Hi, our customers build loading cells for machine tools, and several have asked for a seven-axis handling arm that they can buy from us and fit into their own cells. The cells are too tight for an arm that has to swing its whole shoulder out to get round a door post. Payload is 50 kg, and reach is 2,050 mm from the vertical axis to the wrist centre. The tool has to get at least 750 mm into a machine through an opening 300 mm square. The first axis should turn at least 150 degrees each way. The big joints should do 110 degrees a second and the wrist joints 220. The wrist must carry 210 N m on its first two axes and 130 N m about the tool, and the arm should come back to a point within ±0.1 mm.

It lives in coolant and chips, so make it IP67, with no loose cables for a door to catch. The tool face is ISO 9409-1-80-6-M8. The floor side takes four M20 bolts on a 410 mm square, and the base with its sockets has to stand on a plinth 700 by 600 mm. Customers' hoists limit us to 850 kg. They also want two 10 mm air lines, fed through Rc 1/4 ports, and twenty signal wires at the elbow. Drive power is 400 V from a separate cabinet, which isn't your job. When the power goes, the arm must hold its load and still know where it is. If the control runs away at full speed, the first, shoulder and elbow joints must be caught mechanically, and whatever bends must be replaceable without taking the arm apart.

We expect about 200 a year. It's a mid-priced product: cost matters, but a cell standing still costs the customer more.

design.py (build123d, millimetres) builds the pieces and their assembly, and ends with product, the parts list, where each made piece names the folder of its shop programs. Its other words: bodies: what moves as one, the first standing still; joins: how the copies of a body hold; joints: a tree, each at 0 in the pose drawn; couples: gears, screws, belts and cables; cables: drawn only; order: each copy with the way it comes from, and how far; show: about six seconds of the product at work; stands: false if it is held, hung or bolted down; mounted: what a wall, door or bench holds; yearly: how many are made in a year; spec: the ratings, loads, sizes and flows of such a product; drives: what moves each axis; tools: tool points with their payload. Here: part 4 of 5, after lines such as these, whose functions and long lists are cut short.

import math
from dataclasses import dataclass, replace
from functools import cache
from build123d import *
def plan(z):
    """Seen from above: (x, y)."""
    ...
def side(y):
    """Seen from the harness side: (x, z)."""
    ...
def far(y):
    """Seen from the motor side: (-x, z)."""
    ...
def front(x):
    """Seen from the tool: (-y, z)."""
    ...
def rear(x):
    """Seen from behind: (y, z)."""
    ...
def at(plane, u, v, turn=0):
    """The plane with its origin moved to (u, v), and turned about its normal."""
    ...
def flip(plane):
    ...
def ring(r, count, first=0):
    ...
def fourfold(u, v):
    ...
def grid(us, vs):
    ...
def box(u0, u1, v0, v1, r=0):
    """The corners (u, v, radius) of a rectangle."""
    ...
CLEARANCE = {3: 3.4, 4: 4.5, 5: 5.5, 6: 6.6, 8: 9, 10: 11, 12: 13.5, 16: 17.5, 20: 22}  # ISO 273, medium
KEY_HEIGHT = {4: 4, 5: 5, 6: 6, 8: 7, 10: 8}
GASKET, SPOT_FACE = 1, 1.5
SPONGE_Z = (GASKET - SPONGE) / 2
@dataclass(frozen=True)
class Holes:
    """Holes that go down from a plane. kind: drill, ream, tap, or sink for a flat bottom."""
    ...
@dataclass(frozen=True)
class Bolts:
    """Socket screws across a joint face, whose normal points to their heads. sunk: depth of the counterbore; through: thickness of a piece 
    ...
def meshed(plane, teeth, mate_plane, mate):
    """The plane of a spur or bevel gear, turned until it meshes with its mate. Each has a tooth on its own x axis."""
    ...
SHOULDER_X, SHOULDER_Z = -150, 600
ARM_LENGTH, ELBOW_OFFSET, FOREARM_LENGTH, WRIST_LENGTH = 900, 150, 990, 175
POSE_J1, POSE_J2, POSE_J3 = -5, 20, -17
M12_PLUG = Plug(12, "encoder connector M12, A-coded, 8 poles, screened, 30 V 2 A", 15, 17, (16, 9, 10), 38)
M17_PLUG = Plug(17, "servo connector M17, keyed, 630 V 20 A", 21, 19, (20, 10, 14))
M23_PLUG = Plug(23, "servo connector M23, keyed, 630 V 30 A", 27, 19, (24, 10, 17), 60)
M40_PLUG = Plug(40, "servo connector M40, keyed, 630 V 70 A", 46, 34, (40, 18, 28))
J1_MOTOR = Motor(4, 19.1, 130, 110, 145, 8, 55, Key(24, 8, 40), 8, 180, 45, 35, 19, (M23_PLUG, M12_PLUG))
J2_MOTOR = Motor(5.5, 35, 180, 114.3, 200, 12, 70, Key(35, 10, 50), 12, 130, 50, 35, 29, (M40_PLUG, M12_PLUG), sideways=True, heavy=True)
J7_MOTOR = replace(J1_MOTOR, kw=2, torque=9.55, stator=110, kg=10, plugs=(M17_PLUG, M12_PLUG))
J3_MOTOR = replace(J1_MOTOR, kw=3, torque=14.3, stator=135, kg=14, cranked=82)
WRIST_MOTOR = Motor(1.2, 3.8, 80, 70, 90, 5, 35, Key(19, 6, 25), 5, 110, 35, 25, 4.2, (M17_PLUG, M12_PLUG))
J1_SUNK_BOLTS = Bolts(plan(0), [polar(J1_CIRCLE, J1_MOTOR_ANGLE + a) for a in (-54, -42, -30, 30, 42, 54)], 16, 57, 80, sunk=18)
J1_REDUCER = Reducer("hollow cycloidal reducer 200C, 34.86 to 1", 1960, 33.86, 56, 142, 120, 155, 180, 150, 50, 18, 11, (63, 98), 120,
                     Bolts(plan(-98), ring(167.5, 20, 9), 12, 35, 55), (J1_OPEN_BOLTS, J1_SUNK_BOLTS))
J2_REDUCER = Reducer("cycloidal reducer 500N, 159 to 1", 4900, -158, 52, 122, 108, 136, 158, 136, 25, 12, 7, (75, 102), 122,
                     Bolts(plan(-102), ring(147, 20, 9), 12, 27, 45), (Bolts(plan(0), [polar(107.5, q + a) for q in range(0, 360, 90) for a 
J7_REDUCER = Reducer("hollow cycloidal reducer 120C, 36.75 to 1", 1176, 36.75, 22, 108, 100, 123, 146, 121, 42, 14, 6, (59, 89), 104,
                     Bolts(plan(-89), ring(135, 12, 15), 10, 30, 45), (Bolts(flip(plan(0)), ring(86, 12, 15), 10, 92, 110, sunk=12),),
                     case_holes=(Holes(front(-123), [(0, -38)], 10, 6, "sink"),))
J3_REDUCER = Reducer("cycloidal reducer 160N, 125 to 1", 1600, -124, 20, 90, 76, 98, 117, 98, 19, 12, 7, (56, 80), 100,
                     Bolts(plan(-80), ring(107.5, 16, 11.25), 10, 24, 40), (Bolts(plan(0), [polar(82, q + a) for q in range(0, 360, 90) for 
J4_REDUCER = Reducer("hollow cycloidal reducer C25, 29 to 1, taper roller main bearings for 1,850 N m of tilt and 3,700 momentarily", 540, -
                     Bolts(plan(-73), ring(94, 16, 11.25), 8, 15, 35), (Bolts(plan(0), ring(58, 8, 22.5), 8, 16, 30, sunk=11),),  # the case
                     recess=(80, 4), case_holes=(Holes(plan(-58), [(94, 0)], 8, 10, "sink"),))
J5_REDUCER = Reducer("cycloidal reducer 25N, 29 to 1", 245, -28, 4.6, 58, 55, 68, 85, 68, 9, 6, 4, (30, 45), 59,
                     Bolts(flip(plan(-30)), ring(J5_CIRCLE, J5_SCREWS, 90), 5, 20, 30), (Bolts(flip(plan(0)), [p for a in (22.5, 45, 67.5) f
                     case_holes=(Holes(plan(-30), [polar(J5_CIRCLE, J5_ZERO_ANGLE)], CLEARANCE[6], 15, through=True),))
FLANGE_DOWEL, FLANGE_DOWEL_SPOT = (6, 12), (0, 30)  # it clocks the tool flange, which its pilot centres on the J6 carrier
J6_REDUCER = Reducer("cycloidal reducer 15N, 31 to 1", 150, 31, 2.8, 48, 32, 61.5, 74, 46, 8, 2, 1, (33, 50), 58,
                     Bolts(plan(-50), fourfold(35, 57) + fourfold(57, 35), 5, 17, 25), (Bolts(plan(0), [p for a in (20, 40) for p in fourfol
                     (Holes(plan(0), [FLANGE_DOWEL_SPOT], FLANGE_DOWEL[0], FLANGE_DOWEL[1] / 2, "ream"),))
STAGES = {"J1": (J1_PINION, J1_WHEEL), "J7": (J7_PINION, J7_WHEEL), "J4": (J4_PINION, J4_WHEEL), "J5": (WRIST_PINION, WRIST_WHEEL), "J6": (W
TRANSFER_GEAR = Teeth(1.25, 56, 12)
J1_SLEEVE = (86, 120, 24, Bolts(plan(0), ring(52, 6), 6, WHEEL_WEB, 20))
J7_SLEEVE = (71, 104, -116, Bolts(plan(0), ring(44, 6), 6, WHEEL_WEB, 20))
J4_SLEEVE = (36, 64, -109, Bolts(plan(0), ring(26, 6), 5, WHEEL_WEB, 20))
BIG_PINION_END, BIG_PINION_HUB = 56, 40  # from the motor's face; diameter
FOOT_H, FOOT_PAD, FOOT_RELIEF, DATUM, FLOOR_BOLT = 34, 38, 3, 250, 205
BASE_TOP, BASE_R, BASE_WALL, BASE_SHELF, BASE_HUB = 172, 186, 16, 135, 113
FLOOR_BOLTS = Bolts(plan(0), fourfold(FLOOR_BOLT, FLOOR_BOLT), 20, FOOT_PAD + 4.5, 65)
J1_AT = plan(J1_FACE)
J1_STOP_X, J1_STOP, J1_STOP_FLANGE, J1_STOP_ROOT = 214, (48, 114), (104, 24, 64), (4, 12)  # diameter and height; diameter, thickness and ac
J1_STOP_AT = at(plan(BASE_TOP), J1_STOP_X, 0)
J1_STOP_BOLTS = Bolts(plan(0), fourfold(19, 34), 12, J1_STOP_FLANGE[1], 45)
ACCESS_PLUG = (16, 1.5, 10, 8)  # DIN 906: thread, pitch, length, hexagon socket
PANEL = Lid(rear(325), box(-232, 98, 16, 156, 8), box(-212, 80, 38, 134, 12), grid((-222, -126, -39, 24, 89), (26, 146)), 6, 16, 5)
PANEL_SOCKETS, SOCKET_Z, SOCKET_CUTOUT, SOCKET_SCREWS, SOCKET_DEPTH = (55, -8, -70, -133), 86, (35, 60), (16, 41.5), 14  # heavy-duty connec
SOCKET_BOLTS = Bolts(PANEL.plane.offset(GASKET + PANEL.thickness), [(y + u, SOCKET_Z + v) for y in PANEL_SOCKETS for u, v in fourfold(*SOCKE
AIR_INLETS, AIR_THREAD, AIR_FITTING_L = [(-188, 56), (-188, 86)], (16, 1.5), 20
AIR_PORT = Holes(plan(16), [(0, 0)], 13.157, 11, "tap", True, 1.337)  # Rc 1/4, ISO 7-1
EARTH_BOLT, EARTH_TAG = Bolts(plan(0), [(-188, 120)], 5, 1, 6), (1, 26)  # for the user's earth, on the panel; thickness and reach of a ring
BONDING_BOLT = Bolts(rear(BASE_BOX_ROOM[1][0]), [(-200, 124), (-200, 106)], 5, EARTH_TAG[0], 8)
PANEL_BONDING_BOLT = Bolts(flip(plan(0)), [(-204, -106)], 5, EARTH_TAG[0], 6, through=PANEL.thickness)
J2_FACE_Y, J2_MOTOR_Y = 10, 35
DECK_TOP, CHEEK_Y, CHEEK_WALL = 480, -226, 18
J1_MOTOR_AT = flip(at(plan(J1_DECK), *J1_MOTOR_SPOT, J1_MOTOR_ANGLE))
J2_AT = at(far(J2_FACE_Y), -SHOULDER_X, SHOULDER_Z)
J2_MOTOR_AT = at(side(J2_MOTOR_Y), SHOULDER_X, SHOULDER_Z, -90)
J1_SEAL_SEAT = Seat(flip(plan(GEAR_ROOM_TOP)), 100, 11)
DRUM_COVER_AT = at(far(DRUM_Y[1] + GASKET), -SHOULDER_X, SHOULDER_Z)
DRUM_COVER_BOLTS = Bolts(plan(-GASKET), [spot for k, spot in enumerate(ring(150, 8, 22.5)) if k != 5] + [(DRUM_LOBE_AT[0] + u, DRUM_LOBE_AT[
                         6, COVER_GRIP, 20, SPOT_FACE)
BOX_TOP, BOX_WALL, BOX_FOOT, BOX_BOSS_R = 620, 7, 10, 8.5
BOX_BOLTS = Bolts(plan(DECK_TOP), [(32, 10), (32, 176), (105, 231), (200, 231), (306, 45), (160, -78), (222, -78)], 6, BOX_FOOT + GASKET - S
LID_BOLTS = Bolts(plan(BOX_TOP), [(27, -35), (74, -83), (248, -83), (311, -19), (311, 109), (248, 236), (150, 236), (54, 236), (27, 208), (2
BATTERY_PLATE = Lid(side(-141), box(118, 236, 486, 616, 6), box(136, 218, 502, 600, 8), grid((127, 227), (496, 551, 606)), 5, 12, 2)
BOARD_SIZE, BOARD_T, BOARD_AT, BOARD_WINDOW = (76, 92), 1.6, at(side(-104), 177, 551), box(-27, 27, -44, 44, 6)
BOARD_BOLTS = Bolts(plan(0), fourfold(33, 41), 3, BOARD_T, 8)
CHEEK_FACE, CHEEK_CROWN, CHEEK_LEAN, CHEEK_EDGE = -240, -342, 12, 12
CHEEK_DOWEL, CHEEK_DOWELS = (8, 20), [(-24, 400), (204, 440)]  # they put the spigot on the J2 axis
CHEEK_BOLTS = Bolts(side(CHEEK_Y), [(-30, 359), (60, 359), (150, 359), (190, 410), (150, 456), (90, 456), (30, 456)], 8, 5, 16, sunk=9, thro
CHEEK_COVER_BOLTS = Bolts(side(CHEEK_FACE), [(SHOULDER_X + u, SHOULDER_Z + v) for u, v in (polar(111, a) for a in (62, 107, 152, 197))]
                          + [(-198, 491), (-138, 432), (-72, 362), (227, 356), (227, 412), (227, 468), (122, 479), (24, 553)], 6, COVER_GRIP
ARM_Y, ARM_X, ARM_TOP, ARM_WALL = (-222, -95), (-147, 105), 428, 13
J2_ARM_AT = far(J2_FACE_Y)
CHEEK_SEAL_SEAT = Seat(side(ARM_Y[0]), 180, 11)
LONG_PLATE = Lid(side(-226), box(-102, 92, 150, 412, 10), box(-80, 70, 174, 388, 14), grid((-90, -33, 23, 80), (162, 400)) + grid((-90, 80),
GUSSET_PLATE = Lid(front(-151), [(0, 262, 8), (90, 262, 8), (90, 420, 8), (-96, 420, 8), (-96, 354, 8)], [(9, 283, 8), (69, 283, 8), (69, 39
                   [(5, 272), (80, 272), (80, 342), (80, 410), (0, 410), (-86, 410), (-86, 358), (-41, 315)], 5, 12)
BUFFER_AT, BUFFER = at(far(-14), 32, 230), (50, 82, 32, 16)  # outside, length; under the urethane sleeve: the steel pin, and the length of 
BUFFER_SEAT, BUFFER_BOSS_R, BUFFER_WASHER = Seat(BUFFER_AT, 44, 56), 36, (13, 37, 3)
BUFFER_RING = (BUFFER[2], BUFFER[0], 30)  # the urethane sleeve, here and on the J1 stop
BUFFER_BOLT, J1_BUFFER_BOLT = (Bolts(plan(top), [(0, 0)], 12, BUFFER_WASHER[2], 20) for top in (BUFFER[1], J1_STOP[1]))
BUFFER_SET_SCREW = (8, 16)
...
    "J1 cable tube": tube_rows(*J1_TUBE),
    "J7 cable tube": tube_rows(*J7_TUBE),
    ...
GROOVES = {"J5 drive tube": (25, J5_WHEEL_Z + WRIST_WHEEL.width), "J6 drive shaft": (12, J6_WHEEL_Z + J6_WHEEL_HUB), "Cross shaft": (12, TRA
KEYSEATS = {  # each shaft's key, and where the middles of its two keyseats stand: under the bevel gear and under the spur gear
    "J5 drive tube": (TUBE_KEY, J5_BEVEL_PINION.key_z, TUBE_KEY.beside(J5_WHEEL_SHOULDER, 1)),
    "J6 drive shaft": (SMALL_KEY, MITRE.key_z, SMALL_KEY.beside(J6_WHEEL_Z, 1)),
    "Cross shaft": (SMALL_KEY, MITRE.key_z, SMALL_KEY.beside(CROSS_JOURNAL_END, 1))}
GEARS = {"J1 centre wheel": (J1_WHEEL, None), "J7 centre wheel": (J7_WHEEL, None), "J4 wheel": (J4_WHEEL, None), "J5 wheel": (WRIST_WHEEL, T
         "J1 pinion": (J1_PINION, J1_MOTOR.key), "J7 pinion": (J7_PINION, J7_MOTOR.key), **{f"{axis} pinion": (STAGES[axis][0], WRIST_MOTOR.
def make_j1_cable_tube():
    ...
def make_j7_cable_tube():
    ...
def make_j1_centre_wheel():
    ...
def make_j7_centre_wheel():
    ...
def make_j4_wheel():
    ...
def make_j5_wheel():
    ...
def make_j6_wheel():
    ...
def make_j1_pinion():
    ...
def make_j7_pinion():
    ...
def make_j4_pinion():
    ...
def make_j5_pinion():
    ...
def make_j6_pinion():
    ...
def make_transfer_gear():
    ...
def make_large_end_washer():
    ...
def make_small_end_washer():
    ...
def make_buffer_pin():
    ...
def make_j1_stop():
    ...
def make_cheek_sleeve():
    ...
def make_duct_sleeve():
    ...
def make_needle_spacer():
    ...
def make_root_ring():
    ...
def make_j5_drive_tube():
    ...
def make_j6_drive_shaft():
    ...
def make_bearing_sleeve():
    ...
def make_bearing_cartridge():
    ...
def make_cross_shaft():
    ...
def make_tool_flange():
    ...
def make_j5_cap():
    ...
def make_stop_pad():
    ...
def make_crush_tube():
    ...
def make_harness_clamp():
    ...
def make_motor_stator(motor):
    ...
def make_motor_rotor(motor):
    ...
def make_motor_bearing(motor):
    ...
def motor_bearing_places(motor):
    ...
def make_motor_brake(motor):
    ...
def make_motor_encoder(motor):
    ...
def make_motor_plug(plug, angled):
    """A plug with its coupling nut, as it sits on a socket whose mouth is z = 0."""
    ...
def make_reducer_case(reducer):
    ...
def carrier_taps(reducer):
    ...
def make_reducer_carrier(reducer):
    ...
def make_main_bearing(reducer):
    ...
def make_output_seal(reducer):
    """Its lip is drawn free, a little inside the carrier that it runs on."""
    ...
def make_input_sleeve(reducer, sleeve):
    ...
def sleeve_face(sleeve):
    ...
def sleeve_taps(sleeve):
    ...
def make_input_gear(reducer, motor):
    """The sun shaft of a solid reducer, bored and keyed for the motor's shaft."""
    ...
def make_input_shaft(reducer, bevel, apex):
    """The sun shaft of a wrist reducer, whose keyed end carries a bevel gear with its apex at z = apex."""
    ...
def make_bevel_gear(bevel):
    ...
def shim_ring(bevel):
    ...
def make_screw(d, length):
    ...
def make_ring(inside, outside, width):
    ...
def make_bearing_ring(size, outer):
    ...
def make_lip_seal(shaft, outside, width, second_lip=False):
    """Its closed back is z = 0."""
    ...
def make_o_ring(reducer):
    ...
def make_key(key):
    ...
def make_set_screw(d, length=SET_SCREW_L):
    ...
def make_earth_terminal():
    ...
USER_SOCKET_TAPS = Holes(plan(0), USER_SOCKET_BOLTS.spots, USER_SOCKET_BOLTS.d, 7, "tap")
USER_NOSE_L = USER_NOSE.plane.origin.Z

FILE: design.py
def make_user_socket():
    width, height, length = USER_SOCKET
    with BuildPart() as socket:
        pad(plan(-10), outline(box(-width / 2, width / 2, -height / 2, height / 2, 6)), 10)
        turned(plan(0), lathe_profile([(USER_NOSE.d, -length, USER_NOSE_L)]))
        pocket(plan(USER_NOSE_L - 8), disc(10), 8)
        pad([at(plan(USER_NOSE_L - 8), *spot) for spot in ring(8, 13) + ring(5, 8) + ring(2, 3)], disc(0.5), 6)
        drill(USER_SOCKET_TAPS)
    return socket.part


def make_user_cap():
    d, length = USER_CAP
    start = USER_NOSE_L - USER_NOSE.depth
    return spun(lathe_profile([(d, start, start + length)], [(USER_NOSE.d, start, USER_NOSE_L), (0, USER_NOSE_L, start + length)]))


def make_dowel(d, length):
    return spun([(0, 0), (0.42 * d, 0), (d / 2, 0.1 * d), (d / 2, length - 0.1 * d), (0.42 * d, length), (0, length)])


@cache
def make_screw_plug(d, length, socket):
    with BuildPart() as plug:
        turned(plan(0), lathe_profile([(d, -length, 0)]))
        pocket(plan(-length / 2), outline(ring(socket / math.sqrt(3), 6)), length / 2)
    return plug.part


def make_grease_plug():
    return make_screw_plug(10, GREASE_PLUG_L, 5)


def make_socket():
    """Bulkhead housing and insert of a heavy-duty connector, size 10 B."""
    w, h = SOCKET_CUTOUT
    with BuildPart() as socket:
        pad(plan(0), outline(box(-21.5, 21.5, -46.5, 46.5, 4)), SOCKET_BOLTS.grip)
        pad(plan(0), outline(box(-21.5, 21.5, -36.5, 36.5, 4)), 25)
        pad(plan(-SOCKET_DEPTH), outline(box(0.5 - w / 2, w / 2 - 0.5, 1.5 - h / 2, h / 2 - 1.5, 3)), SOCKET_DEPTH)
        pocket(plan(10), outline(box(-17, 17, -29, 29, 2)), 15)
        pad([at(plan(10), u, v) for u, v in grid((-9, 0, 9), (-21, -7, 7, 21))], disc(1.25), 11)
        drill(Holes(plan(SOCKET_BOLTS.grip), fourfold(*SOCKET_SCREWS), CLEARANCE[SOCKET_BOLTS.d], SOCKET_BOLTS.grip, through=True))
    return socket.part


@cache
def make_air_fitting():
    with BuildPart() as fitting:
        pad(plan(0), outline(ring(22 / math.sqrt(3), 6)), 16)
        turned(plan(0), lathe_profile([(14.2, -AIR_FITTING_L, -5), (AIR_THREAD[0], -5, 0)]))
        turned(plan(0), [(0, -AIR_FITTING_L)] + steps((10.1, -AIR_FITTING_L, -6), (6.5, -6, 16)) + [(0, 16)], Mode.SUBTRACT)
        drill(AIR_PORT)
    return fitting.part


# ---------------------------------------------------------------- Where things stand

BASE = Pos(0, 0, FLOOR_BOLTS.length - FLOOR_BOLTS.grip)  # heights count from the tips of the floor bolts
TURRET = BASE * Rot(0, 0, POSE_J1)
ARM = TURRET * Pos(SHOULDER_X, 0, SHOULDER_Z) * Rot(0, POSE_J2, 0)
UPPER = ARM * Pos(0, 0, ARM_LENGTH)
ELBOW = UPPER * Rot(0, POSE_J3, 0)
WRIST = ELBOW * Pos(-FOREARM_LENGTH, 0, ELBOW_OFFSET)


def on(frame, plane):
    """A plane of a link's frame, as it stands in the room."""
    return Plane(frame * plane.location)


def put(plane, z=0):
    return plane.offset(z).location

MOTORS = {"J1": (J1_MOTOR, on(TURRET, J1_MOTOR_AT)), "J2": (J2_MOTOR, on(TURRET, J2_MOTOR_AT)), "J7": (J7_MOTOR, on(ARM, J7_MOTOR_AT)), "J3": (J3_MOTOR, on(ELBOW, J3_MOTOR_AT)),
          **{axis: (WRIST_MOTOR, on(ELBOW, plane)) for axis, plane in WRIST_MOTOR_AT.items()}}
# Each reducer, and the planes of its case and of its carrier
REDUCERS = {"J1": (J1_REDUCER, on(BASE, J1_AT), on(TURRET, J1_AT)), "J2": (J2_REDUCER, on(ARM, J2_ARM_AT), on(TURRET, J2_AT)), "J7": (J7_REDUCER, on(ARM, J7_AT), on(UPPER, J7_UPPER_AT)),
            "J3": (J3_REDUCER, on(UPPER, J3_AT), on(ELBOW, J3_AT)), "J4": (J4_REDUCER, on(ELBOW, J4_AT), on(ELBOW, J4_AT)), "J5": (J5_REDUCER, on(WRIST, J5_AT), on(WRIST, J5_AT)),
            "J6": (J6_REDUCER, on(WRIST, J6_AT), on(WRIST, J6_AT))}
CASE, CARRIER = ({axis: unit[k] for axis, unit in REDUCERS.items()} for k in (1, 2))
SHAFTS = on(WRIST, rear(0))
WHEEL_AT = {"J1": on(CARRIER["J1"].location, sleeve_face(J1_SLEEVE)), "J7": on(CASE["J7"].location, sleeve_face(J7_SLEEVE)), "J4": on(CASE["J4"].location, sleeve_face(J4_SLEEVE)),
            "J5": SHAFTS.offset(J5_WHEEL_Z), "J6": SHAFTS.offset(J6_WHEEL_Z)}
ROTOR_AT = {axis: meshed(plane, STAGES[axis][0], WHEEL_AT[axis], STAGES[axis][1]) if axis in STAGES else plane for axis, (_, plane) in MOTORS.items()}
PINION_END = {"J1": BIG_PINION_END, "J7": BIG_PINION_END, **WRIST_PINION_END}
J5_BEVEL_AT = meshed(on(WRIST, far(0)), J5_BEVEL_WHEEL.teeth, SHAFTS, J5_BEVEL_PINION.teeth)
FIRST_CROSS = meshed(on(WRIST, side(0)), MITRE.teeth, SHAFTS, MITRE.teeth)
CROSS_AT = [FIRST_CROSS, meshed(on(WRIST, at(side(0), TRANSFER_X, 0)), TRANSFER_GEAR, FIRST_CROSS, TRANSFER_GEAR)]
J6_BEVEL_AT = meshed(on(WRIST, front(TRANSFER_X)), MITRE.teeth, CROSS_AT[1], MITRE.teeth)
J5_APEX, J6_APEX = HEAD_Y[1], FLANGE_T - WRIST_LENGTH - TRANSFER_X
FOREARM_AT = on(ELBOW, at(front(FOREARM_X), 0, ELBOW_OFFSET))
CARTRIDGES = [on(WRIST, plane) for plane in CARTRIDGE_AT]
FRAMES = {"base": BASE, "turret": TURRET, "lower arm": ARM, "upper arm": UPPER, "elbow": ELBOW, "forearm": WRIST, "wrist": WRIST, "flange": WRIST}
CLAMPS = {name: (body, on(FRAMES[body], plane)) for name, (body, plane) in CLAMP_AT.items()}
# Each plate, its gasket and its screws: the link, and the lid
LIDS = {("Connector panel", "Panel gasket", "Panel screw"): ("base", PANEL), ("Battery plate", "Battery gasket", "Battery plate screw"): ("turret", BATTERY_PLATE),
        ("Long plate", "Long gasket", "Long plate screw"): ("lower arm", LONG_PLATE), ("Gusset plate", "Gusset gasket", "Gusset plate screw"): ("lower arm", GUSSET_PLATE),
        ("Square plate", "Square gasket", "Square plate screw"): ("upper arm", SQUARE_PLATE), ("Rear lid", "Rear gasket", "Rear lid screw"): ("elbow", REAR_LID),
        ("Air plate", "Air gasket", "Air plate screw"): ("elbow", AIR_PLATE), ("Duct lid", "Duct lid gasket", "Duct lid screw"): ("elbow", DUCT_LID), ("Oval cover", "Oval gasket", "Oval cover screw"): ("wrist", OVAL_COVER)}
LID_AT = {names[0]: on(FRAMES[body], lid.plane) for names, (body, lid) in LIDS.items()}
PANEL_FACE, AIR_FACE = LID_AT["Connector panel"].offset(GASKET + PANEL.thickness), LID_AT["Air plate"].offset(GASKET + AIR_PLATE.thickness)
AIR_FITTINGS = [at(PANEL_FACE, *spot) for spot in AIR_INLETS] + [at(AIR_FACE, *spot) for spot in AIR_OUTLETS]
GREASE_BODY = {"base": "base", "turret": "turret", "J2 inlet": "turret", "J2 outlet": "lower arm", "collar": "lower arm", "J7 outlet": "upper arm", "J3 outlet": "upper arm",
               "J3 inlet": "elbow", "elbow": "elbow", "elbow outlet": "elbow", "J4 outlet": "forearm", "J5 cap": "wrist", "fork": "wrist"}
GREASE_FRAME = {name: FRAMES[body] for name, body in GREASE_BODY.items()} | {"J5 cap": WRIST * J5_CAP_AT.location, "J4 outlet": CARRIER["J4"].location}
GREASE_PLUGS = [(name, on(GREASE_FRAME[name], at(holes.plane, *spot))) for name, holes in GREASE.items() for spot in holes.spots]
WRAP_AT = [on(plane.location, at(rear(-CLAMP_SIZE[0] / 2), 0, CLAMP_SIZE[2])) for _, plane in CLAMPS.values()]
ACCESS_AT = [on(BASE, at(ACCESS_HOLES.plane, *spot)).offset(-2) for spot in ACCESS_HOLES.spots]

PADS = {"elbow": on(ELBOW, PAD_AT), "upper arm": on(UPPER, J3_PAD_AT)}
BUFFER_SET_AT = Plane(ARM * BUFFER_SET_HOLE.places[0]).offset(ROWS["Buffer pin"][0][0][0] / 2 + BUFFER_SET_SCREW[1] - BUFFER_BOSS_R)
BONDS = {"Bonding screw": ("base", BONDING_BOLT.on(Plane(BASE))), "Panel bonding screw": ("base", PANEL_BONDING_BOLT.on(LID_AT["Connector panel"].offset(GASKET))),
         "Upper bonding screw": ("upper arm", UPPER_BONDING_BOLT.on(Plane(UPPER)))}
EARTH_TAG_AT = [at(bolts.plane, *spot) for _, bolts in BONDS.values() for spot in bolts.spots]
USER_SOCKET_PLANE = at(LID_AT["Rear lid"].offset(GASKET), *USER_SOCKET_AT)
# The power and the encoder plug of each motor, turned to where the cable leaves an angled one; None is a straight plug
PLUG_AIM = {"J1": (40, 25), "J2": (90, 0), "J7": (180, 180), "J3": (None, None), "J4": (-30, -12), "J5": (0, 0), "J6": (22, 22)}
PLUG_AT = {axis: [at(on(plane.location, socket), 0, 0, aim or 0) for socket, aim in zip(motor.sockets, PLUG_AIM[axis])] for axis, (motor, plane) in MOTORS.items()}
PLUG_KINDS = {"Angled plug": (M17_PLUG, True), "Angled power plug": (M23_PLUG, True), "Straight power plug": (M23_PLUG, False), "Heavy power plug": (M40_PLUG, True),
              "Angled encoder plug": (M12_PLUG, True), "Straight encoder plug": (M12_PLUG, False)}
PLUGGED = {name: [(axis, which) for axis, (motor, _) in MOTORS.items() for which in (0, 1) if (motor.plugs[which], PLUG_AIM[axis][which] is not None) == kind] for name, kind in PLUG_KINDS.items()}


def end_bolt(axis):
    motor = MOTORS[axis][0]
    grip = PINION_END[axis] - motor.shaft + END_WASHERS[motor.end_screw][1]
    return Bolts(ROTOR_AT[axis].offset(motor.shaft), [(0, 0)], motor.end_screw, grip, {"J4": 55, "J5": 35, "J6": 16}.get(axis, 20))


CASE_BODY = {"J1": "base", "J2": "lower arm", "J7": "lower arm", "J3": "upper arm", "J4": "elbow", "J5": "wrist", "J6": "wrist"}
CARRIER_BODY = {"J1": "turret", "J2": "turret", "J7": "upper arm", "J3": "elbow", "J4": "forearm", "J5": "forearm", "J6": "flange"}
MOTOR_BODY = {"J1": "turret", "J2": "turret", "J7": "lower arm", "J3": "elbow", "J4": "elbow", "J5": "elbow", "J6": "elbow"}
SCREWS = {  # each set of screws: its body, and its patterns as they stand in the room
    **{name: (body, [bolts.on(Plane(FRAMES[body]))]) for name, body, bolts in [
        ("Floor bolt", "base", FLOOR_BOLTS), ("J1 stop screw", "base", J1_BUFFER_BOLT.on(J1_STOP_AT)), ("Stop flange screw", "base", J1_STOP_BOLTS.on(J1_STOP_AT)), ("Socket screw", "base", SOCKET_BOLTS),
        ("Motor box screw", "turret", BOX_BOLTS), ("Box lid screw", "turret", LID_BOLTS), ("Board screw", "turret", BOARD_BOLTS.on(BOARD_AT)), ("Drum cover screw", "turret", DRUM_COVER_BOLTS.on(DRUM_COVER_AT)),
        ("Cheek screw", "turret", CHEEK_BOLTS), ("Cheek cover screw", "turret", CHEEK_COVER_BOLTS), ("J1 sunk screw", "turret", J1_SUNK_BOLTS.on(J1_AT)),
        ("Crush tube screw", "turret", CRUSH_BOLTS.on(CRUSH_AT)), ("Buffer screw", "lower arm", BUFFER_BOLT.on(BUFFER_AT)), ("Collar screw", "lower arm", COLLAR_BOLTS), ("Collar under screw", "lower arm", COLLAR_UNDER_BOLTS),
        ("Elbow cap screw", "elbow", ELBOW_CAP_BOLTS.on(ELBOW_CAP_AT)), ("Duct screw", "elbow", DUCT_BOLTS), ("Wrist screw", "forearm", WRIST_BOLTS)]},
    **{names[2]: (body, [lid.bolts.on(Plane(FRAMES[body]))]) for names, (body, lid) in LIDS.items()},
    **{f"{axis} case screw": (CASE_BODY[axis], [reducer.case_bolts.on(case)]) for axis, (reducer, case, _) in REDUCERS.items()},
    **{f"{axis} carrier screw": (CARRIER_BODY[axis], [reducer.carrier_bolts[0].on(carrier)]) for axis, (reducer, _, carrier) in REDUCERS.items()},
    **{f"{axis} motor screw": (MOTOR_BODY[axis], [motor.bolts.on(plane)]) for axis, (motor, plane) in MOTORS.items()},
    **{f"{axis} pinion screw": (f"{axis} rotor", [end_bolt(axis)]) for axis in PINION_END},
    **{f"{axis} wheel screw": (f"{axis} input", [sleeve[3].on(WHEEL_AT[axis])]) for axis, sleeve in (("J1", J1_SLEEVE), ("J7", J7_SLEEVE), ("J4", J4_SLEEVE))},
    **{f"{name} clamp screw": (body, [CLAMP_BOLTS.on(plane)]) for name, (body, plane) in CLAMPS.items()},
    **{name: (body, [bolts]) for name, (body, bolts) in BONDS.items()},
    "Earth screw": ("base", [EARTH_BOLT.on(PANEL_FACE)]),
    "User socket screw": ("elbow", [USER_SOCKET_BOLTS.on(USER_SOCKET_PLANE)]),
    "Forearm screw": ("forearm", [FOREARM_BOLTS.on(FOREARM_AT)]),
    "Cartridge screw": ("wrist", [CARTRIDGE_BOLTS.on(plane) for plane in CARTRIDGES]),
}

# Rings under the heads of screws, with bore, outside and thickness: copper seals the holes that lead into the arm, steel spreads the load on aluminium
WASHERS = {"Socket screw": ("Socket screw seal", (4.2, 8, 1)), "User socket screw": ("User socket seal", (4.2, 8, 1)), "J3 carrier screw": ("J3 carrier washer", (13, 24, 2.5))}


def seats(name):
    return [place for bolts in SCREWS[name][1] for place in bolts.places]


def screws(name):
    bolts, washer = SCREWS[name][1][0], WASHERS[name][1][2] if name in WASHERS else 0
    return [place * Pos(0, 0, washer) * make_screw(bolts.d, bolts.length) for place in seats(name)]


def washers(name):
    return [place * make_ring(*WASHERS[name][1]) for place in seats(name)]


def motor_plugs(name):
    return [put(PLUG_AT[axis][which]) * make_motor_plug(*PLUG_KINDS[name]) for axis, which in PLUGGED[name]]


def main_bearings(axis):
    reducer, case, _ = REDUCERS[axis]
    bearing = make_main_bearing(reducer)
    return [put(case, -z) * bearing for z in reducer.main_bearings[2]]


def motor_bearings(*axes):
    return [put(MOTORS[axis][1]) * place * make_motor_bearing(MOTORS[axis][0]) for axis in axes for place in motor_bearing_places(MOTORS[axis][0])]


def motor_key(axis):
    motor = MOTORS[axis][0]
    return seated_key(ROTOR_AT[axis], motor.key, motor.key_z)


def floor_of(frame, seat):
    return on(frame, seat.plane).offset(-seat.depth)


def lip_seal(name):
    return put(SEAL_AT[name]) * make_lip_seal(*SEALS[name], name in WATER_SEALS)


def set_screw_at(plane, bevel):
    return Plane(plane.location * bevel.set_hole.places[0])


def seated_key(plane, key, z):
    return put(plane) * key.floor(z).location * make_key(key)


WRIST_AXES = list(WRIST_MOTOR_AT)
SEAL_AT = {"J1 tube seal": floor_of(TURRET, J1_SEAL_SEAT), "Cheek seal": floor_of(ARM, CHEEK_SEAL_SEAT), "J7 tube seal": floor_of(UPPER, J7_SEAL_SEAT), "Duct seal": floor_of(UPPER, DUCT_SEAL_SEAT),
           "Trunnion seal": flip(on(WRIST, TRUNNION_SEAT.plane)), "Root seal": flip(CARRIER["J4"].offset(ROOT_SEAL[2])), "Tip seal": floor_of(FOREARM_AT.location, TIP_SEAL_SEAT)}
MITRE_AT = [SHAFTS, *CROSS_AT, J6_BEVEL_AT]
MITRE_SCREW_AT = [set_screw_at(plane, MITRE) for plane in MITRE_AT]
BEVEL_SCREW_AT = [set_screw_at(SHAFTS, J5_BEVEL_PINION), set_screw_at(J5_BEVEL_AT, J5_BEVEL_WHEEL)]
SHIMS = {"Mitre shim": (MITRE, MITRE_AT), "J5 pinion shim": (J5_BEVEL_PINION, [SHAFTS]), "J5 wheel shim": (J5_BEVEL_WHEEL, [J5_BEVEL_AT])}
NEEDLE_AT = [SHAFTS.offset(z) for z in (J5_BEVEL_PINION.front + 1, NEEDLE_FLOORS[0] - NEEDLE_BEARING_L, NEEDLE_FLOORS[1])]
WRIST_KEYS = {  # the gear that each drives, its body, its shaft's plane, its size and its place
    **{f"Mitre gear-{k}": (body, plane, SMALL_KEY, MITRE.key_z) for k, (body, plane) in enumerate(zip(("J6 shaft", "J6 cross shaft 1", "J6 cross shaft 2", "J6 input"), MITRE_AT), 1)},
    **{f"Transfer gear-{k}": (f"J6 cross shaft {k}", plane, SMALL_KEY, KEYSEATS["Cross shaft"][2]) for k, plane in enumerate(CROSS_AT, 1)},
    "J6 wheel-1": ("J6 shaft", SHAFTS, SMALL_KEY, KEYSEATS["J6 drive shaft"][2]),
    "J5 bevel pinion-1": ("J5 tube", SHAFTS, TUBE_KEY, J5_BEVEL_PINION.key_z), "J5 wheel-1": ("J5 tube", SHAFTS, TUBE_KEY, KEYSEATS["J5 drive tube"][2])}
BEARING_AT = {"6006": [SHAFTS.offset(NECK_BEARING_X), SHAFTS.offset(ROOT_BEARING)], "6000": [SHAFTS.offset(TAIL_BEARING)], "6807": [floor_of(WRIST, TRUNNION_SEAT)],
              "6805": [SHAFTS.offset(TUBE_BEARING)], "6001": [plane.offset(z) for plane in CROSS_AT for z in CROSS_BEARINGS]}


def bearing_rings(size, outer):
    part = make_bearing_ring(size, outer)
    return [put(plane) * part for plane in BEARING_AT[size]]


def each(planes, part, z=0):
    return [put(plane, z) * part for plane in planes]


def shims(name):
    bevel, planes = SHIMS[name]
    return each(planes, make_ring(*shim_ring(bevel)), bevel.back - SHIM)


if __name__ == "__main__":
    assembly = Compound(children=[
        BASE * make_base(),  # Base-1
        *[BASE * Pos(x, y, FOOT_PAD) * make_ring(21, 37, FLOOR_BOLTS.grip - FOOT_PAD) for x, y in FLOOR_BOLTS.spots],  # Floor washer
        *screws("Floor bolt"),  # Floor bolt
        put(LID_AT["Connector panel"], SPONGE_Z) * make_panel_gasket(),  # Panel gasket-1
        put(LID_AT["Connector panel"], GASKET) * make_connector_panel(),  # Connector panel-1
        *screws("Panel screw"),  # Panel screw
        *each([at(PANEL_FACE, y, SOCKET_Z) for y in PANEL_SOCKETS], make_socket()),  # Harness socket
        *washers("Socket screw"),  # Socket screw seal
        *screws("Socket screw"),  # Socket screw
        put(at(PANEL_FACE, *EARTH_BOLT.spots[0])) * make_ring(5.3, 10, EARTH_BOLT.grip),  # Earth washer-1
        *screws("Earth screw"),  # Earth screw
        *each(EARTH_TAG_AT, make_earth_terminal()),  # Earth terminal
        *screws("Bonding screw"),  # Bonding screw
        *screws("Panel bonding screw"),  # Panel bonding screw
        *screws("Upper bonding screw"),  # Upper bonding screw
        *each(ACCESS_AT, make_screw_plug(ACCESS_PLUG[0], *ACCESS_PLUG[2:])),  # Access plug
        *each(AIR_FITTINGS, make_air_fitting()),  # Air fitting
        *each([plane for _, plane in GREASE_PLUGS], make_grease_plug()),  # Grease plug
        BASE * Pos(0, 0, BASE_HUB) * make_j1_cable_tube(),  # J1 cable tube-1
        put(CASE["J1"]) * make_reducer_case(J1_REDUCER),  # J1 reducer case-1
        put(CARRIER["J1"]) * make_reducer_carrier(J1_REDUCER),  # J1 reducer carrier-1
        *main_bearings("J1"),  # J1 main bearing
        put(CASE["J1"]) * make_output_seal(J1_REDUCER),  # J1 output seal-1
        put(CASE["J1"], -J1_REDUCER.o_ring[2]) * make_o_ring(J1_REDUCER),  # J1 O-ring-1
        *screws("J1 case screw"),  # J1 case screw
        *screws("J1 carrier screw"),  # J1 carrier screw
        put(CARRIER["J1"]) * make_input_sleeve(J1_REDUCER, J1_SLEEVE),  # J1 reducer input-1
        put(WHEEL_AT["J1"]) * make_j1_centre_wheel(),  # J1 centre wheel-1
        *screws("J1 wheel screw"),  # J1 wheel screw
        *screws("J1 sunk screw"),  # J1 sunk screw
        BASE * put(J1_STOP_AT) * make_j1_stop(),  # J1 stop-1
        BASE * put(J1_STOP_AT, J1_STOP_COLLAR) * make_ring(*BUFFER_RING),  # J1 buffer-1
        *screws("J1 stop screw"),  # J1 stop screw
        *screws("Stop flange screw"),  # Stop flange screw
        TURRET * make_turret(),  # Turret-1
        lip_seal("J1 tube seal"),  # J1 tube seal-1
        put(MOTORS["J1"][1]) * make_motor_stator(J1_MOTOR),  # J1 motor stator-1
        put(MOTORS["J1"][1]) * make_motor_brake(J1_MOTOR),  # J1 motor brake-1
        put(MOTORS["J1"][1]) * make_motor_encoder(J1_MOTOR),  # J1 motor encoder-1
        put(ROTOR_AT["J1"]) * make_motor_rotor(J1_MOTOR),  # J1 motor rotor-1
        *motor_bearings("J1"),  # J1 motor bearing
        *screws("J1 motor screw"),  # J1 motor screw

        put(ROTOR_AT["J1"]) * make_j1_pinion(),  # J1 pinion-1
        *screws("J1 pinion screw"),  # J1 pinion screw
        TURRET * Pos(0, 0, DECK_TOP) * make_box_foot_gasket(),  # Box foot gasket-1
        TURRET * make_motor_box(),  # Motor box-1
        *screws("Motor box screw"),  # Motor box screw
        TURRET * Pos(0, 0, BOX_TOP) * make_box_lid_gasket(),  # Box lid gasket-1
        TURRET * Pos(0, 0, BOX_TOP + GASKET) * make_box_lid(),  # Box lid-1
        *screws("Box lid screw"),  # Box lid screw
        TURRET * put(BOARD_AT) * make_battery_board(),  # Battery board-1
        *screws("Board screw"),  # Board screw
        put(LID_AT["Battery plate"], SPONGE_Z) * make_battery_gasket(),  # Battery gasket-1
        put(LID_AT["Battery plate"], GASKET) * make_battery_plate(),  # Battery plate-1
        *screws("Battery plate screw"),  # Battery plate screw
        put(CASE["J2"]) * make_reducer_case(J2_REDUCER),  # J2 reducer case-1
        put(CARRIER["J2"]) * make_reducer_carrier(J2_REDUCER),  # J2 reducer carrier-1
        *main_bearings("J2"),  # J2 main bearing
        put(CASE["J2"]) * make_output_seal(J2_REDUCER),  # J2 output seal-1
        put(CASE["J2"], -J2_REDUCER.o_ring[2]) * make_o_ring(J2_REDUCER),  # J2 O-ring-1
        *screws("J2 case screw"),  # J2 case screw
        *screws("J2 carrier screw"),  # J2 carrier screw
        put(flip(ROTOR_AT["J2"]), J2_FACE_Y - J2_MOTOR_Y) * make_input_gear(J2_REDUCER, J2_MOTOR),  # J2 reducer input-1
        put(MOTORS["J2"][1]) * make_motor_stator(J2_MOTOR),  # J2 motor stator-1
        put(MOTORS["J2"][1]) * make_motor_brake(J2_MOTOR),  # J2 motor brake-1
        put(MOTORS["J2"][1]) * make_motor_encoder(J2_MOTOR),  # J2 motor encoder-1
        put(ROTOR_AT["J2"]) * make_motor_rotor(J2_MOTOR),  # J2 motor rotor-1
        *motor_bearings("J2"),  # J2 motor bearing
        *screws("J2 motor screw"),  # J2 motor screw
        motor_key("J2"),  # Key 10x50-1
        TURRET * put(DRUM_COVER_AT, -GASKET) * make_drum_gasket(),  # Drum gasket-1
        TURRET * put(DRUM_COVER_AT) * make_drum_cover(),  # Drum cover-1
        *screws("Drum cover screw"),  # Drum cover screw
        TURRET * make_cheek(),  # Cheek-1
        TURRET * put(CHEEK_AXIS) * make_cheek_sleeve(),  # Cheek sleeve-1
        *each([on(TURRET, at(side(CHEEK_Y), *spot)) for spot in CHEEK_DOWELS], make_dowel(*CHEEK_DOWEL), -CHEEK_DOWEL[1] / 2),  # Cheek dowel
        *screws("Cheek screw"),  # Cheek screw
        TURRET * put(side(CHEEK_FACE)) * make_cheek_gasket(),  # Cheek gasket-1
        TURRET * make_cheek_cover(),  # Cheek cover-1
        *screws("Cheek cover screw"),  # Cheek cover screw
        ARM * make_lower_arm(),  # Lower arm-1
        lip_seal("Cheek seal"),  # Cheek seal-1
        put(LID_AT["Long plate"], SPONGE_Z) * make_long_gasket(),  # Long gasket-1
        put(LID_AT["Long plate"], GASKET) * make_long_plate(),  # Long plate-1
        *screws("Long plate screw"),  # Long plate screw
        put(LID_AT["Gusset plate"], SPONGE_Z) * make_gusset_gasket(),  # Gusset gasket-1
        put(LID_AT["Gusset plate"], GASKET) * make_gusset_plate(),  # Gusset plate-1
        *screws("Gusset plate screw"),  # Gusset plate screw
        ARM * put(BUFFER_AT) * make_buffer_pin(),  # Buffer pin-1
        ARM * put(BUFFER_AT, BUFFER_COLLAR) * make_ring(*BUFFER_RING),  # J2 buffer-1
        *each([on(ARM, BUFFER_AT.offset(BUFFER[1])), on(BASE, J1_STOP_AT.offset(J1_STOP[1]))], make_ring(*BUFFER_WASHER)),  # Buffer washer
        *screws("Buffer screw"),  # Buffer screw
        put(BUFFER_SET_AT) * make_set_screw(*BUFFER_SET_SCREW),  # Buffer set screw-1
        TURRET * put(CRUSH_AT) * make_crush_tube(),  # Crush tube-1
        *screws("Crush tube screw"),  # Crush tube screw
        ARM * make_collar(),  # Collar-1
        *each([on(ARM, at(plan(ARM_TOP), *spot)) for spot in COLLAR_DOWELS], make_dowel(10, 20), -10),  # Collar dowel
        *screws("Collar screw"),  # Collar screw
        *screws("Collar under screw"),  # Collar under screw
        ARM * Pos(0, 0, ARM_TOP) * make_j7_cable_tube(),  # J7 cable tube-1
        put(MOTORS["J7"][1]) * make_motor_stator(J7_MOTOR),  # J7 motor stator-1
        put(MOTORS["J7"][1]) * make_motor_brake(J7_MOTOR),  # J7 motor brake-1
        put(MOTORS["J7"][1]) * make_motor_encoder(J7_MOTOR),  # J7 motor encoder-1
        put(ROTOR_AT["J7"]) * make_motor_rotor(J7_MOTOR),  # J7 motor rotor-1
        *motor_bearings("J7"),  # J7 motor bearing
        *screws("J7 motor screw"),  # J7 motor screw
        put(ROTOR_AT["J7"]) * make_j7_pinion(),  # J7 pinion-1
        *screws("J7 pinion screw"),  # J7 pinion screw
        put(CASE["J7"]) * make_reducer_case(J7_REDUCER),  # J7 reducer case-1
        put(CARRIER["J7"]) * make_reducer_carrier(J7_REDUCER),  # J7 reducer carrier-1
        *main_bearings("J7"),  # J7 main bearing
        put(CASE["J7"]) * make_output_seal(J7_REDUCER),  # J7 output seal-1
        put(CASE["J7"], -J7_REDUCER.o_ring[2]) * make_o_ring(J7_REDUCER),  # J7 O-ring-1
        *screws("J7 case screw"),  # J7 case screw
        *screws("J7 carrier screw"),  # J7 carrier screw
        put(CASE["J7"]) * make_input_sleeve(J7_REDUCER, J7_SLEEVE),  # J7 reducer input-1
        put(WHEEL_AT["J7"]) * make_j7_centre_wheel(),  # J7 centre wheel-1
        *screws("J7 wheel screw"),  # J7 wheel screw
        *each([ROTOR_AT["J1"], ROTOR_AT["J7"]], make_large_end_washer(), BIG_PINION_END),  # Large end washer
        *[motor_key(axis) for axis in ("J1", "J7", "J3")],  # Key 8x40
        UPPER * make_upper_arm(),  # Upper arm-1
        lip_seal("J7 tube seal"),  # J7 tube seal-1
        lip_seal("Duct seal"),  # Duct seal-1
        put(LID_AT["Square plate"], SPONGE_Z) * make_square_gasket(),  # Square gasket-1
        put(LID_AT["Square plate"], GASKET) * make_square_plate(),  # Square plate-1
        *screws("Square plate screw"),  # Square plate screw
        put(CASE["J3"]) * make_reducer_case(J3_REDUCER),  # J3 reducer case-1
        put(CARRIER["J3"]) * make_reducer_carrier(J3_REDUCER),  # J3 reducer carrier-1
        *main_bearings("J3"),  # J3 main bearing
        put(CASE["J3"]) * make_output_seal(J3_REDUCER),  # J3 output seal-1
        put(CASE["J3"], -J3_REDUCER.o_ring[2]) * make_o_ring(J3_REDUCER),  # J3 O-ring-1
        *screws("J3 case screw"),  # J3 case screw
        *washers("J3 carrier screw"),  # J3 carrier washer
        *screws("J3 carrier screw"),  # J3 carrier screw
        put(flip(ROTOR_AT["J3"]), J3_FACE_Y - J3_MOTOR_Y) * make_input_gear(J3_REDUCER, J3_MOTOR),  # J3 reducer input-1
        put(MOTORS["J3"][1]) * make_motor_stator(J3_MOTOR),  # J3 motor stator-1
        put(MOTORS["J3"][1]) * make_motor_brake(J3_MOTOR),  # J3 motor brake-1
        put(MOTORS["J3"][1]) * make_motor_encoder(J3_MOTOR),  # J3 motor encoder-1
        put(ROTOR_AT["J3"]) * make_motor_rotor(J3_MOTOR),  # J3 motor rotor-1
        *motor_bearings("J3"),  # J3 motor bearing
        *screws("J3 motor screw"),  # J3 motor screw
        ELBOW * make_elbow_housing(),  # Elbow housing-1
        ELBOW * put(ELBOW_CAP_AT, -GASKET) * make_elbow_cap_gasket(),  # Elbow cap gasket-1
        ELBOW * put(ELBOW_CAP_AT) * make_elbow_cap(),  # Elbow cap-1
        *screws("Elbow cap screw"),  # Elbow cap screw
        put(LID_AT["Rear lid"], SPONGE_Z) * make_rear_gasket(),  # Rear gasket-1
        put(LID_AT["Rear lid"], GASKET) * make_rear_lid(),  # Rear lid-1
        *screws("Rear lid screw"),  # Rear lid screw
        put(LID_AT["Air plate"]) * make_air_gasket(),  # Air gasket-1
        put(LID_AT["Air plate"], GASKET) * make_air_plate(),  # Air plate-1
        *screws("Air plate screw"),  # Air plate screw
        *each(PADS.values(), make_stop_pad()),  # Stop pad
        *each([at(plane, *spot) for plane in PADS.values() for spot in PAD_SPOTS], make_pad_screw()),  # Pad screw
        ELBOW * put(side(DUCT_FACE)) * make_duct_foot_gasket(),  # Duct foot gasket-1
        ELBOW * make_side_duct(),  # Side duct-1
        ELBOW * put(far(DUCT_INNER)) * make_duct_sleeve(),  # Duct sleeve-1
        *each([on(ELBOW, at(side(DUCT_FACE), *spot)) for spot in DUCT_DOWELS], make_dowel(*DUCT_DOWEL), -ELBOW_DOWEL_HOLES.depth),  # Duct dowel
        *screws("Duct screw"),  # Duct screw
        put(LID_AT["Duct lid"], SPONGE_Z) * make_duct_lid_gasket(),  # Duct lid gasket-1
        put(LID_AT["Duct lid"], GASKET) * make_duct_lid(),  # Duct lid-1
        *screws("Duct lid screw"),  # Duct lid screw
        *each([half for _, plane in CLAMPS.values() for half in (plane, flip(plane.offset(2 * CLAMP_SIZE[2])))], make_harness_clamp()),  # Harness clamp
        *each(WRAP_AT, make_ring(*HARNESS_WRAP)),  # Harness wrap
        *screws("Trunk clamp screw"),  # Trunk clamp screw
        *screws("Turret clamp screw"),  # Turret clamp screw
        *screws("Cheek clamp screw"),  # Cheek clamp screw
        *screws("Arm clamp screw"),  # Arm clamp screw
        *screws("Upper clamp screw"),  # Upper clamp screw
        *screws("Duct clamp screw"),  # Duct clamp screw
        *each([MOTORS[axis][1] for axis in WRIST_AXES], make_motor_stator(WRIST_MOTOR)),  # Wrist motor stator
        *each([MOTORS[axis][1] for axis in WRIST_AXES], make_motor_brake(WRIST_MOTOR)),  # Wrist motor brake
        *each([MOTORS[axis][1] for axis in WRIST_AXES], make_motor_encoder(WRIST_MOTOR)),  # Wrist motor encoder
        *each([ROTOR_AT[axis] for axis in WRIST_AXES], make_motor_rotor(WRIST_MOTOR)),  # Wrist motor rotor
        *motor_bearings(*WRIST_AXES),  # Wrist motor bearing
        *screws("J4 motor screw"),  # J4 motor screw
        *screws("J5 motor screw"),  # J5 motor screw
        *screws("J6 motor screw"),  # J6 motor screw
        *[motor_key(axis) for axis in WRIST_AXES],  # Key 6x25
        put(ROTOR_AT["J4"]) * make_j4_pinion(),  # J4 pinion-1
        *screws("J4 pinion screw"),  # J4 pinion screw
        put(ROTOR_AT["J5"]) * make_j5_pinion(),  # J5 pinion-1
        *screws("J5 pinion screw"),  # J5 pinion screw
        put(ROTOR_AT["J6"]) * make_j6_pinion(),  # J6 pinion-1
        *screws("J6 pinion screw"),  # J6 pinion screw
        *each([ROTOR_AT[axis].offset(PINION_END[axis]) for axis in WRIST_AXES], make_small_end_washer()),  # Small end washer
        put(CASE["J4"]) * make_reducer_case(J4_REDUCER),  # J4 reducer case-1
        put(CARRIER["J4"]) * make_reducer_carrier(J4_REDUCER),  # J4 reducer carrier-1
        *main_bearings("J4"),  # J4 main bearing
        put(CASE["J4"]) * make_output_seal(J4_REDUCER),  # J4 output seal-1
        put(CASE["J4"], -J4_REDUCER.o_ring[2]) * make_o_ring(J4_REDUCER),  # J4 O-ring-1
        *screws("J4 case screw"),  # J4 case screw
        *screws("J4 carrier screw"),  # J4 carrier screw
        put(CASE["J4"]) * make_input_sleeve(J4_REDUCER, J4_SLEEVE),  # J4 reducer input-1
        put(WHEEL_AT["J4"]) * make_j4_wheel(),  # J4 wheel-1
        *screws("J4 wheel screw"),  # J4 wheel screw
        put(CARRIER["J4"]) * make_root_ring(),  # Root ring-1
        lip_seal("Root seal"),  # Root seal-1
        put(FOREARM_AT) * make_forearm(),  # Forearm-1
        lip_seal("Tip seal"),  # Tip seal-1
        *screws("Forearm screw"),  # Forearm screw
        *each([at(FOREARM_AT, *spot) for spot in ROOT_DOWELS], make_dowel(*FOREARM_DOWEL), -ROOT_DOWEL_HOLES.depth),  # Root dowel
        *each([at(FOREARM_AT, *spot) for spot in WRIST_DOWELS], make_dowel(*FOREARM_DOWEL), FOREARM_L - TIP_DOWEL_HOLES.depth),  # Wrist dowel
        put(SHAFTS) * make_j5_drive_tube(),  # J5 drive tube-1
        put(WHEEL_AT["J5"]) * make_j5_wheel(),  # J5 wheel-1
        put(SHAFTS, GROOVES["J5 drive tube"][1]) * make_tube_clip_ring(),  # Circlip 25-1
        put(SHAFTS) * make_j6_drive_shaft(),  # J6 drive shaft-1
        put(WHEEL_AT["J6"]) * make_j6_wheel(),  # J6 wheel-1
        put(NEEDLE_AT[0], NEEDLE_BEARING_L) * make_needle_spacer(),  # Needle spacer-1
        put(SHAFTS, MITRE.back) * make_ring(*THRUST_WASHERS["Front thrust washer"]),  # Front thrust washer-1
        put(SHAFTS, J5_TUBE_END + END_PLAY) * make_ring(*THRUST_WASHERS["Rear thrust washer"]),  # Rear thrust washer-1
        *each(NEEDLE_AT, make_needle_bearing_cup()),  # Needle cup
        *each(NEEDLE_AT, make_needle_bearing_needles()),  # Needle cage
        *bearing_rings("6006", outer=True),  # Bearing 6006 outer ring
        *bearing_rings("6006", outer=False),  # Bearing 6006 inner ring
        *bearing_rings("6001", outer=True),  # Bearing 6001 outer ring
        *bearing_rings("6001", outer=False),  # Bearing 6001 inner ring
        *bearing_rings("6807", outer=True),  # Bearing 6807 outer ring
        *bearing_rings("6807", outer=False),  # Bearing 6807 inner ring
        *bearing_rings("6805", outer=True),  # Bearing 6805 outer ring
        *bearing_rings("6805", outer=False),  # Bearing 6805 inner ring
        *bearing_rings("6000", outer=True),  # Bearing 6000 outer ring
        *bearing_rings("6000", outer=False),  # Bearing 6000 inner ring
        put(SHAFTS, NECK_BEARING_END) * make_bearing_sleeve(),  # Bearing sleeve-1
        put(SHAFTS) * make_bevel_gear(J5_BEVEL_PINION),  # J5 bevel pinion-1
        put(J5_BEVEL_AT) * make_bevel_gear(J5_BEVEL_WHEEL),  # J5 bevel wheel-1
        *each(MITRE_AT, make_bevel_gear(MITRE)),  # Mitre gear
        *[seated_key(*seat) for _, *seat in WRIST_KEYS.values()],  # Key 4x16
        seated_key(J5_BEVEL_AT, INPUT_KEY, J5_BEVEL_WHEEL.key_z),  # Key 5x20-1
        *each(MITRE_SCREW_AT, make_set_screw(3)),  # Mitre set screw
        *each(BEVEL_SCREW_AT, make_set_screw(4)),  # Bevel set screw
        *shims("Mitre shim"),  # Mitre shim
        *shims("J5 pinion shim"),  # J5 pinion shim
        *shims("J5 wheel shim"),  # J5 wheel shim
        WRIST * make_wrist_neck(),  # Wrist neck-1
        *screws("Wrist screw"),  # Wrist screw
        lip_seal("Trunnion seal"),  # Trunnion seal-1
        WRIST * make_wrist_fork(),  # Wrist fork-1
        put(CASE["J5"]) * make_reducer_case(J5_REDUCER),  # J5 reducer case-1
        put(CARRIER["J5"]) * make_reducer_carrier(J5_REDUCER),  # J5 reducer carrier-1
        *main_bearings("J5"),  # J5 main bearing
        put(CASE["J5"]) * make_output_seal(J5_REDUCER),  # J5 output seal-1
        put(CASE["J5"], -J5_REDUCER.o_ring[2]) * make_o_ring(J5_REDUCER),  # J5 O-ring-1
        *screws("J5 case screw"),  # J5 case screw
        *screws("J5 carrier screw"),  # J5 carrier screw
        put(flip(J5_BEVEL_AT), -J5_APEX) * make_input_shaft(J5_REDUCER, J5_BEVEL_WHEEL, J5_APEX),  # J5 reducer input-1
        WRIST * put(J5_CAP_AT) * make_j5_cap(),  # J5 cap-1
        *each(CARTRIDGES, make_bearing_cartridge()),  # Bearing cartridge
        *screws("Cartridge screw"),  # Cartridge screw
        *each(CROSS_AT, make_cross_shaft()),  # Cross shaft
        *each(CROSS_AT, make_transfer_gear(), TRANSFER_Z),  # Transfer gear
        *each(CROSS_AT, make_small_clip_ring(), GROOVES["Cross shaft"][1]),  # Circlip 12
        put(SHAFTS, GROOVES["J6 drive shaft"][1]) * make_small_clip_ring(),  # Circlip 12-3
        put(LID_AT["Oval cover"]) * make_oval_gasket(),  # Oval gasket-1
        put(LID_AT["Oval cover"], GASKET) * make_oval_cover(),  # Oval cover-1
        *screws("Oval cover screw"),  # Oval cover screw
        put(CASE["J6"]) * make_reducer_case(J6_REDUCER),  # J6 reducer case-1
        put(CARRIER["J6"]) * make_reducer_carrier(J6_REDUCER),  # J6 reducer carrier-1
        *main_bearings("J6"),  # J6 main bearing
        put(CASE["J6"]) * make_output_seal(J6_REDUCER),  # J6 output seal-1
        put(CASE["J6"], -J6_REDUCER.o_ring[2]) * make_o_ring(J6_REDUCER),  # J6 O-ring-1
        *screws("J6 case screw"),  # J6 case screw
        *screws("J6 carrier screw"),  # J6 carrier screw
        put(J6_BEVEL_AT, -J6_APEX) * make_input_shaft(J6_REDUCER, MITRE, J6_APEX),  # J6 reducer input-1
        put(at(CARRIER["J6"], *FLANGE_DOWEL_SPOT), -FLANGE_DOWEL[1] / 2) * make_dowel(*FLANGE_DOWEL),  # Flange dowel-1
        put(CARRIER["J6"]) * make_tool_flange(),  # Tool flange-1
        put(CARRIER["J6"]) * J6_OUTLET.places[0] * make_grease_plug(),  # Flange plug-1
        *motor_plugs("Angled plug"),  # Angled plug
        *motor_plugs("Angled power plug"),  # Angled power plug
        *motor_plugs("Straight power plug"),  # Straight power plug
        *motor_plugs("Heavy power plug"),  # Heavy power plug
        *motor_plugs("Angled encoder plug"),  # Angled encoder plug
        *motor_plugs("Straight encoder plug"),  # Straight encoder plug
        put(USER_SOCKET_PLANE) * make_user_socket(),  # User socket-1
        put(USER_SOCKET_PLANE) * make_user_cap(),  # User socket cap-1
        *washers("User socket screw"),  # User socket seal
        *screws("User socket screw"),  # User socket screw
    ])


# ---------------------------------------------------------------- The product

PAINT = "#e6e1cd paint"
IRON, CAST_AL, SHEET_AL, GEAR_STEEL = "ductile iron", "aluminium A356", "aluminium 5052-H32", "case-hardening steel 16MnCr5"
MADE = [
    (IRON, PAINT, ["Base", "Turret", "Lower arm", "Collar", "Upper arm"]),
    (CAST_AL, PAINT, ["Motor box", "Box lid", "Drum cover", "Cheek", "Cheek cover", "Elbow housing", "Elbow cap", "Side duct", "Forearm", "Wrist neck", "Wrist fork"]),
    ("mild steel S235", PAINT, ["Connector panel", "Air plate", "J1 stop"]),
    (SHEET_AL, PAINT, ["Battery plate", "Long plate", "Gusset plate", "Square plate", "Rear lid", "Duct lid", "Oval cover"]),
    ("foam", "#8f8c80 rubber", [names[1] for names, (_, lid) in LIDS.items() if lid.sponge]),
    ("rubber NBR", "#8f8c80 rubber", [names[1] for names, (_, lid) in LIDS.items() if not lid.sponge] + ["Box foot gasket", "Box lid gasket", "Drum gasket", "Cheek gasket", "Elbow cap gasket", "Duct foot gasket"]),
    (GEAR_STEEL, "ground steel", list(GEARS)),
    ("stainless steel 420", "ground steel", ["Cheek sleeve", "Duct sleeve"]),
    ("steel C45", PAINT, ["Root ring"]),
    ("steel C45", "blackened steel", ["Tool flange", "Large end washer", "Small end washer", "J1 cable tube", "J7 cable tube"]),
    ("structural steel S355", PAINT, ["Buffer pin", "Crush tube"]),
    ("alloy steel 42CrMo4", "bright steel", ["J5 drive tube", "Cross shaft", "Bearing cartridge"]),
    ("steel C45", "ground steel", ["J6 drive shaft"]),
    ("aluminium 6061-T6", PAINT, ["J5 cap"]),
    ("aluminium 6061-T6", "aluminium", ["Bearing sleeve", "Harness clamp", "Needle spacer"]),
    ("TPU", "#d9963c plastic", ["Stop pad"]),
    ("FR4", "green", ["Battery board"]),
]
PAINTED_SCREWS = [*[names[2] for names in LIDS], *[f"{axis} case screw" for axis in REDUCERS], "J1 carrier screw", "J1 stop screw", "Stop flange screw", "Crush tube screw", "Box lid screw",
                  "Drum cover screw", "Cheek cover screw", "Collar screw", "Collar under screw", "Elbow cap screw", "Duct screw", "Forearm screw", "Wrist screw"]


def bought(name, material, finish, grams, threads=()):
    return {"bought": name, "material": material, "finish": finish, "grams": round(grams, 1), **({"threads": list(threads)} if threads else {})}


def motor_parts(prefix, motor):
    grams = 1000 * motor.kg
    return {f"{prefix} motor stator": bought(motor.name, "steel", "black paint", 0.55 * grams), f"{prefix} motor rotor": bought(motor.name, "steel", "bright steel", 0.24 * grams, motor.end_thread.threads),
            f"{prefix} motor bearing": bought(motor.name, "bearing steel", "ground steel", 0.005 * grams), f"{prefix} motor brake": bought(motor.name, "steel", "dark grey paint", 0.17 * grams, motor.socket_threads("brake")),
            f"{prefix} motor encoder": bought(motor.name, "aluminium", "#a3231c plastic", 0.03 * grams, motor.socket_threads("encoder"))}


def reducer_parts(axis, reducer):
    grams, sleeve = 1000 * reducer.kg, {"J1": J1_SLEEVE, "J7": J7_SLEEVE, "J4": J4_SLEEVE}.get(axis)
    return {f"{axis} reducer case": bought(reducer.name, "steel", PAINT, 0.28 * grams), f"{axis} main bearing": bought(reducer.name, "bearing steel", "ground steel", 0.04 * grams),
            f"{axis} reducer carrier": bought(reducer.name, "steel", "blackened steel", (0.585 if sleeve else 0.615) * grams, [t for holes in carrier_taps(reducer) for t in holes.threads]),
            f"{axis} reducer input": bought(reducer.name, "steel", "ground steel", (0.05 if sleeve else 0.02) * grams, sleeve_taps(sleeve).threads if sleeve else ()),
            f"{axis} output seal": bought(reducer.name, "rubber", "black rubber", 0.005 * grams), f"{axis} O-ring": {"bought": "ORING {}x{}".format(*reducer.o_ring)}}


def male(d, pitch, length):
    return [{"male": True, "d": d, "pitch": pitch, "from": [0, 0, 0], "to": [0, 0, -length]}]


PIECES = {
    **{name: {"folder": name.lower().replace(" ", "_"), "material": material, "finish": finish} for material, finish, names in MADE for name in names},

    **{name: {"bought": f"ISO4762 M{sets[0].d}x{sets[0].length}", "finish": PAINT if name in PAINTED_SCREWS else "zinc steel" if name == "J6 carrier screw" else "blackened steel"} for name, (_, sets) in SCREWS.items()},
    **{name: part for axis in ("J1", "J2", "J7", "J3") for name, part in motor_parts(axis, MOTORS[axis][0]).items()}, **motor_parts("Wrist", WRIST_MOTOR),
    **{name: part for axis, unit in REDUCERS.items() for name, part in reducer_parts(axis, unit[0]).items()},
    **{name: bought("rotary shaft seal {} x {} x {}, type {}, nbr".format(*size, "AS with stainless spring" if name in WATER_SEALS else "A"), "rubber", "black rubber", size[1] / 3) for name, size in SEALS.items()},
    **{f"Bearing {size} {which} ring": {"bought": f"BEARING {size}"} if size in ("6000", "6001", "6805") else bought(f"ball bearing {size}{'-2RS' * (size == '6006')}, {d} x {od} x {w}", "bearing steel", "ground steel", share * grams)
       for size, (d, od, w, grams) in BEARINGS.items() for which, share in (("outer", 0.7), ("inner", 0.3))},
    **{name: bought(key.name, "steel C45", "bright steel", key.width * KEY_HEIGHT[key.width] * key.length * 0.0075) for name, key in
       {"Key 10x50": J2_MOTOR.key, "Key 8x40": J1_MOTOR.key, "Key 6x25": WRIST_MOTOR.key, "Key 5x20": INPUT_KEY, "Key 4x16": SMALL_KEY}.items()},
    **{name: bought(bevel.name, "steel", "blackened steel", grams, bevel.set_hole.threads) for name, bevel, grams in (("J5 bevel pinion", J5_BEVEL_PINION, 150), ("J5 bevel wheel", J5_BEVEL_WHEEL, 220), ("Mitre gear", MITRE, 45))},
    **{f"Circlip {shaft}": bought(f"shaft circlip DIN 471 {shaft} x {t}, groove {groove} x {t + 0.1:.1f}", "spring steel", "blackened spring steel", grams) | {"flexible": True} for (shaft, (t, groove)), grams in zip(CIRCLIPS.items(), (0.5, 1.8))},
    **{name: bought("drawn cup needle bearing HK1210, 12 x 16 x 10", "bearing steel", "bright steel", grams) for name, grams in (("Needle cup", 2.5), ("Needle cage", 2.1))},
    **{name: bought(f"{'angled' if angled else 'straight'} {plug.kind}, IP67", "zinc", "nickel", plug.d ** 2 / (18 if angled else 8), plug.thread.threads) for name, (plug, angled) in PLUG_KINDS.items()},
    **{name: bought("flat sealing ring DIN 7603 {:.0f} x {} x {}, copper".format(*size), "copper", "copper", size[1] ** 2 / 250) for name, size in WASHERS.values() if name.endswith("seal")},
    **{name: bought("thrust washer {:.0f} x {} x {}, sintered bronze".format(*size), "sintered bronze", "bronze", 2.3 * size[2]) for name, size in THRUST_WASHERS.items()},
    **{name: bought(f"shim ring DIN 988 {bevel.key.shaft} x {bevel.shim} x {SHIM}", "steel", "bright steel", (bevel.shim ** 2 - bevel.key.shaft ** 2) / 540) for name, (bevel, _) in SHIMS.items()},
    **{name: bought("urethane sleeve 50 x 32 x 30, 90 Shore A", "rubber", PAINT, 40) for name in ("J1 buffer", "J2 buffer")},
    "J3 carrier washer": bought("washer ISO 7089 M12, 13 x 24 x 2.5, 300 HV", "steel", "blackened steel", 6.3),
    "Pad screw": bought("shoulder screw 8 x 10, M6, ISO 7379, 12.9", "alloy steel 12.9", "blackened steel", 11.1, [{**thread, "from": [0, 0, -PAD_SCREW_NECKW]} for thread in male(PAD_SCREW_M, 1, PAD_SCREW_B)]),
    "Harness wrap": bought("self-fusing rubber tape, 20 wide", "rubber", "black rubber", 5),
    "User socket": bought("24-way circular panel socket M25, keyed, rear-mounted with face seal, 50 V 3 A, IP67", "zinc", "nickel", 70, USER_SOCKET_TAPS.threads + [{**thread, "male": True} for thread in USER_NOSE.threads]),
    "User socket cap": bought("screw cap M25 with seal for a circular socket, IP67", "zinc", "nickel", 20, USER_NOSE.threads),
    "Access plug": bought("taper screw plug DIN906 M{0}x{1}, steel, hexagon socket {3}".format(*ACCESS_PLUG), "mild steel S235", PAINT, 13, male(*ACCESS_PLUG[:3])),
    "Earth terminal": bought("ring cable lug M5 for 4 to 6 mm2, tinned", "copper", "tin", 2),
    "Mitre set screw": {"bought": "ISO4026 M3x6"}, "Bevel set screw": {"bought": "ISO4026 M4x6"}, "Buffer set screw": {"bought": "ISO4026 M{}x{}".format(*BUFFER_SET_SCREW)},
    "Floor washer": bought("hardened washer 21 x 37 x 4.5, 35 HRC", "steel", "blackened steel", 26), "Earth washer": {"bought": "ISO7089 M5"},
    "Buffer washer": bought("large washer ISO 7093 M12, 13 x 37 x 3", "steel", "zinc steel", 22),
    "Collar dowel": {"bought": "ISO2338 10x20"}, "Flange dowel": {"bought": "ISO2338 6x12"},
    "Cheek dowel": {"bought": "ISO2338 {}x{}".format(*CHEEK_DOWEL)}, "Duct dowel": {"bought": "ISO2338 {}x{}".format(*DUCT_DOWEL)},
    **{name: {"bought": "ISO2338 {}x{}".format(*FOREARM_DOWEL)} for name in ("Root dowel", "Wrist dowel")},
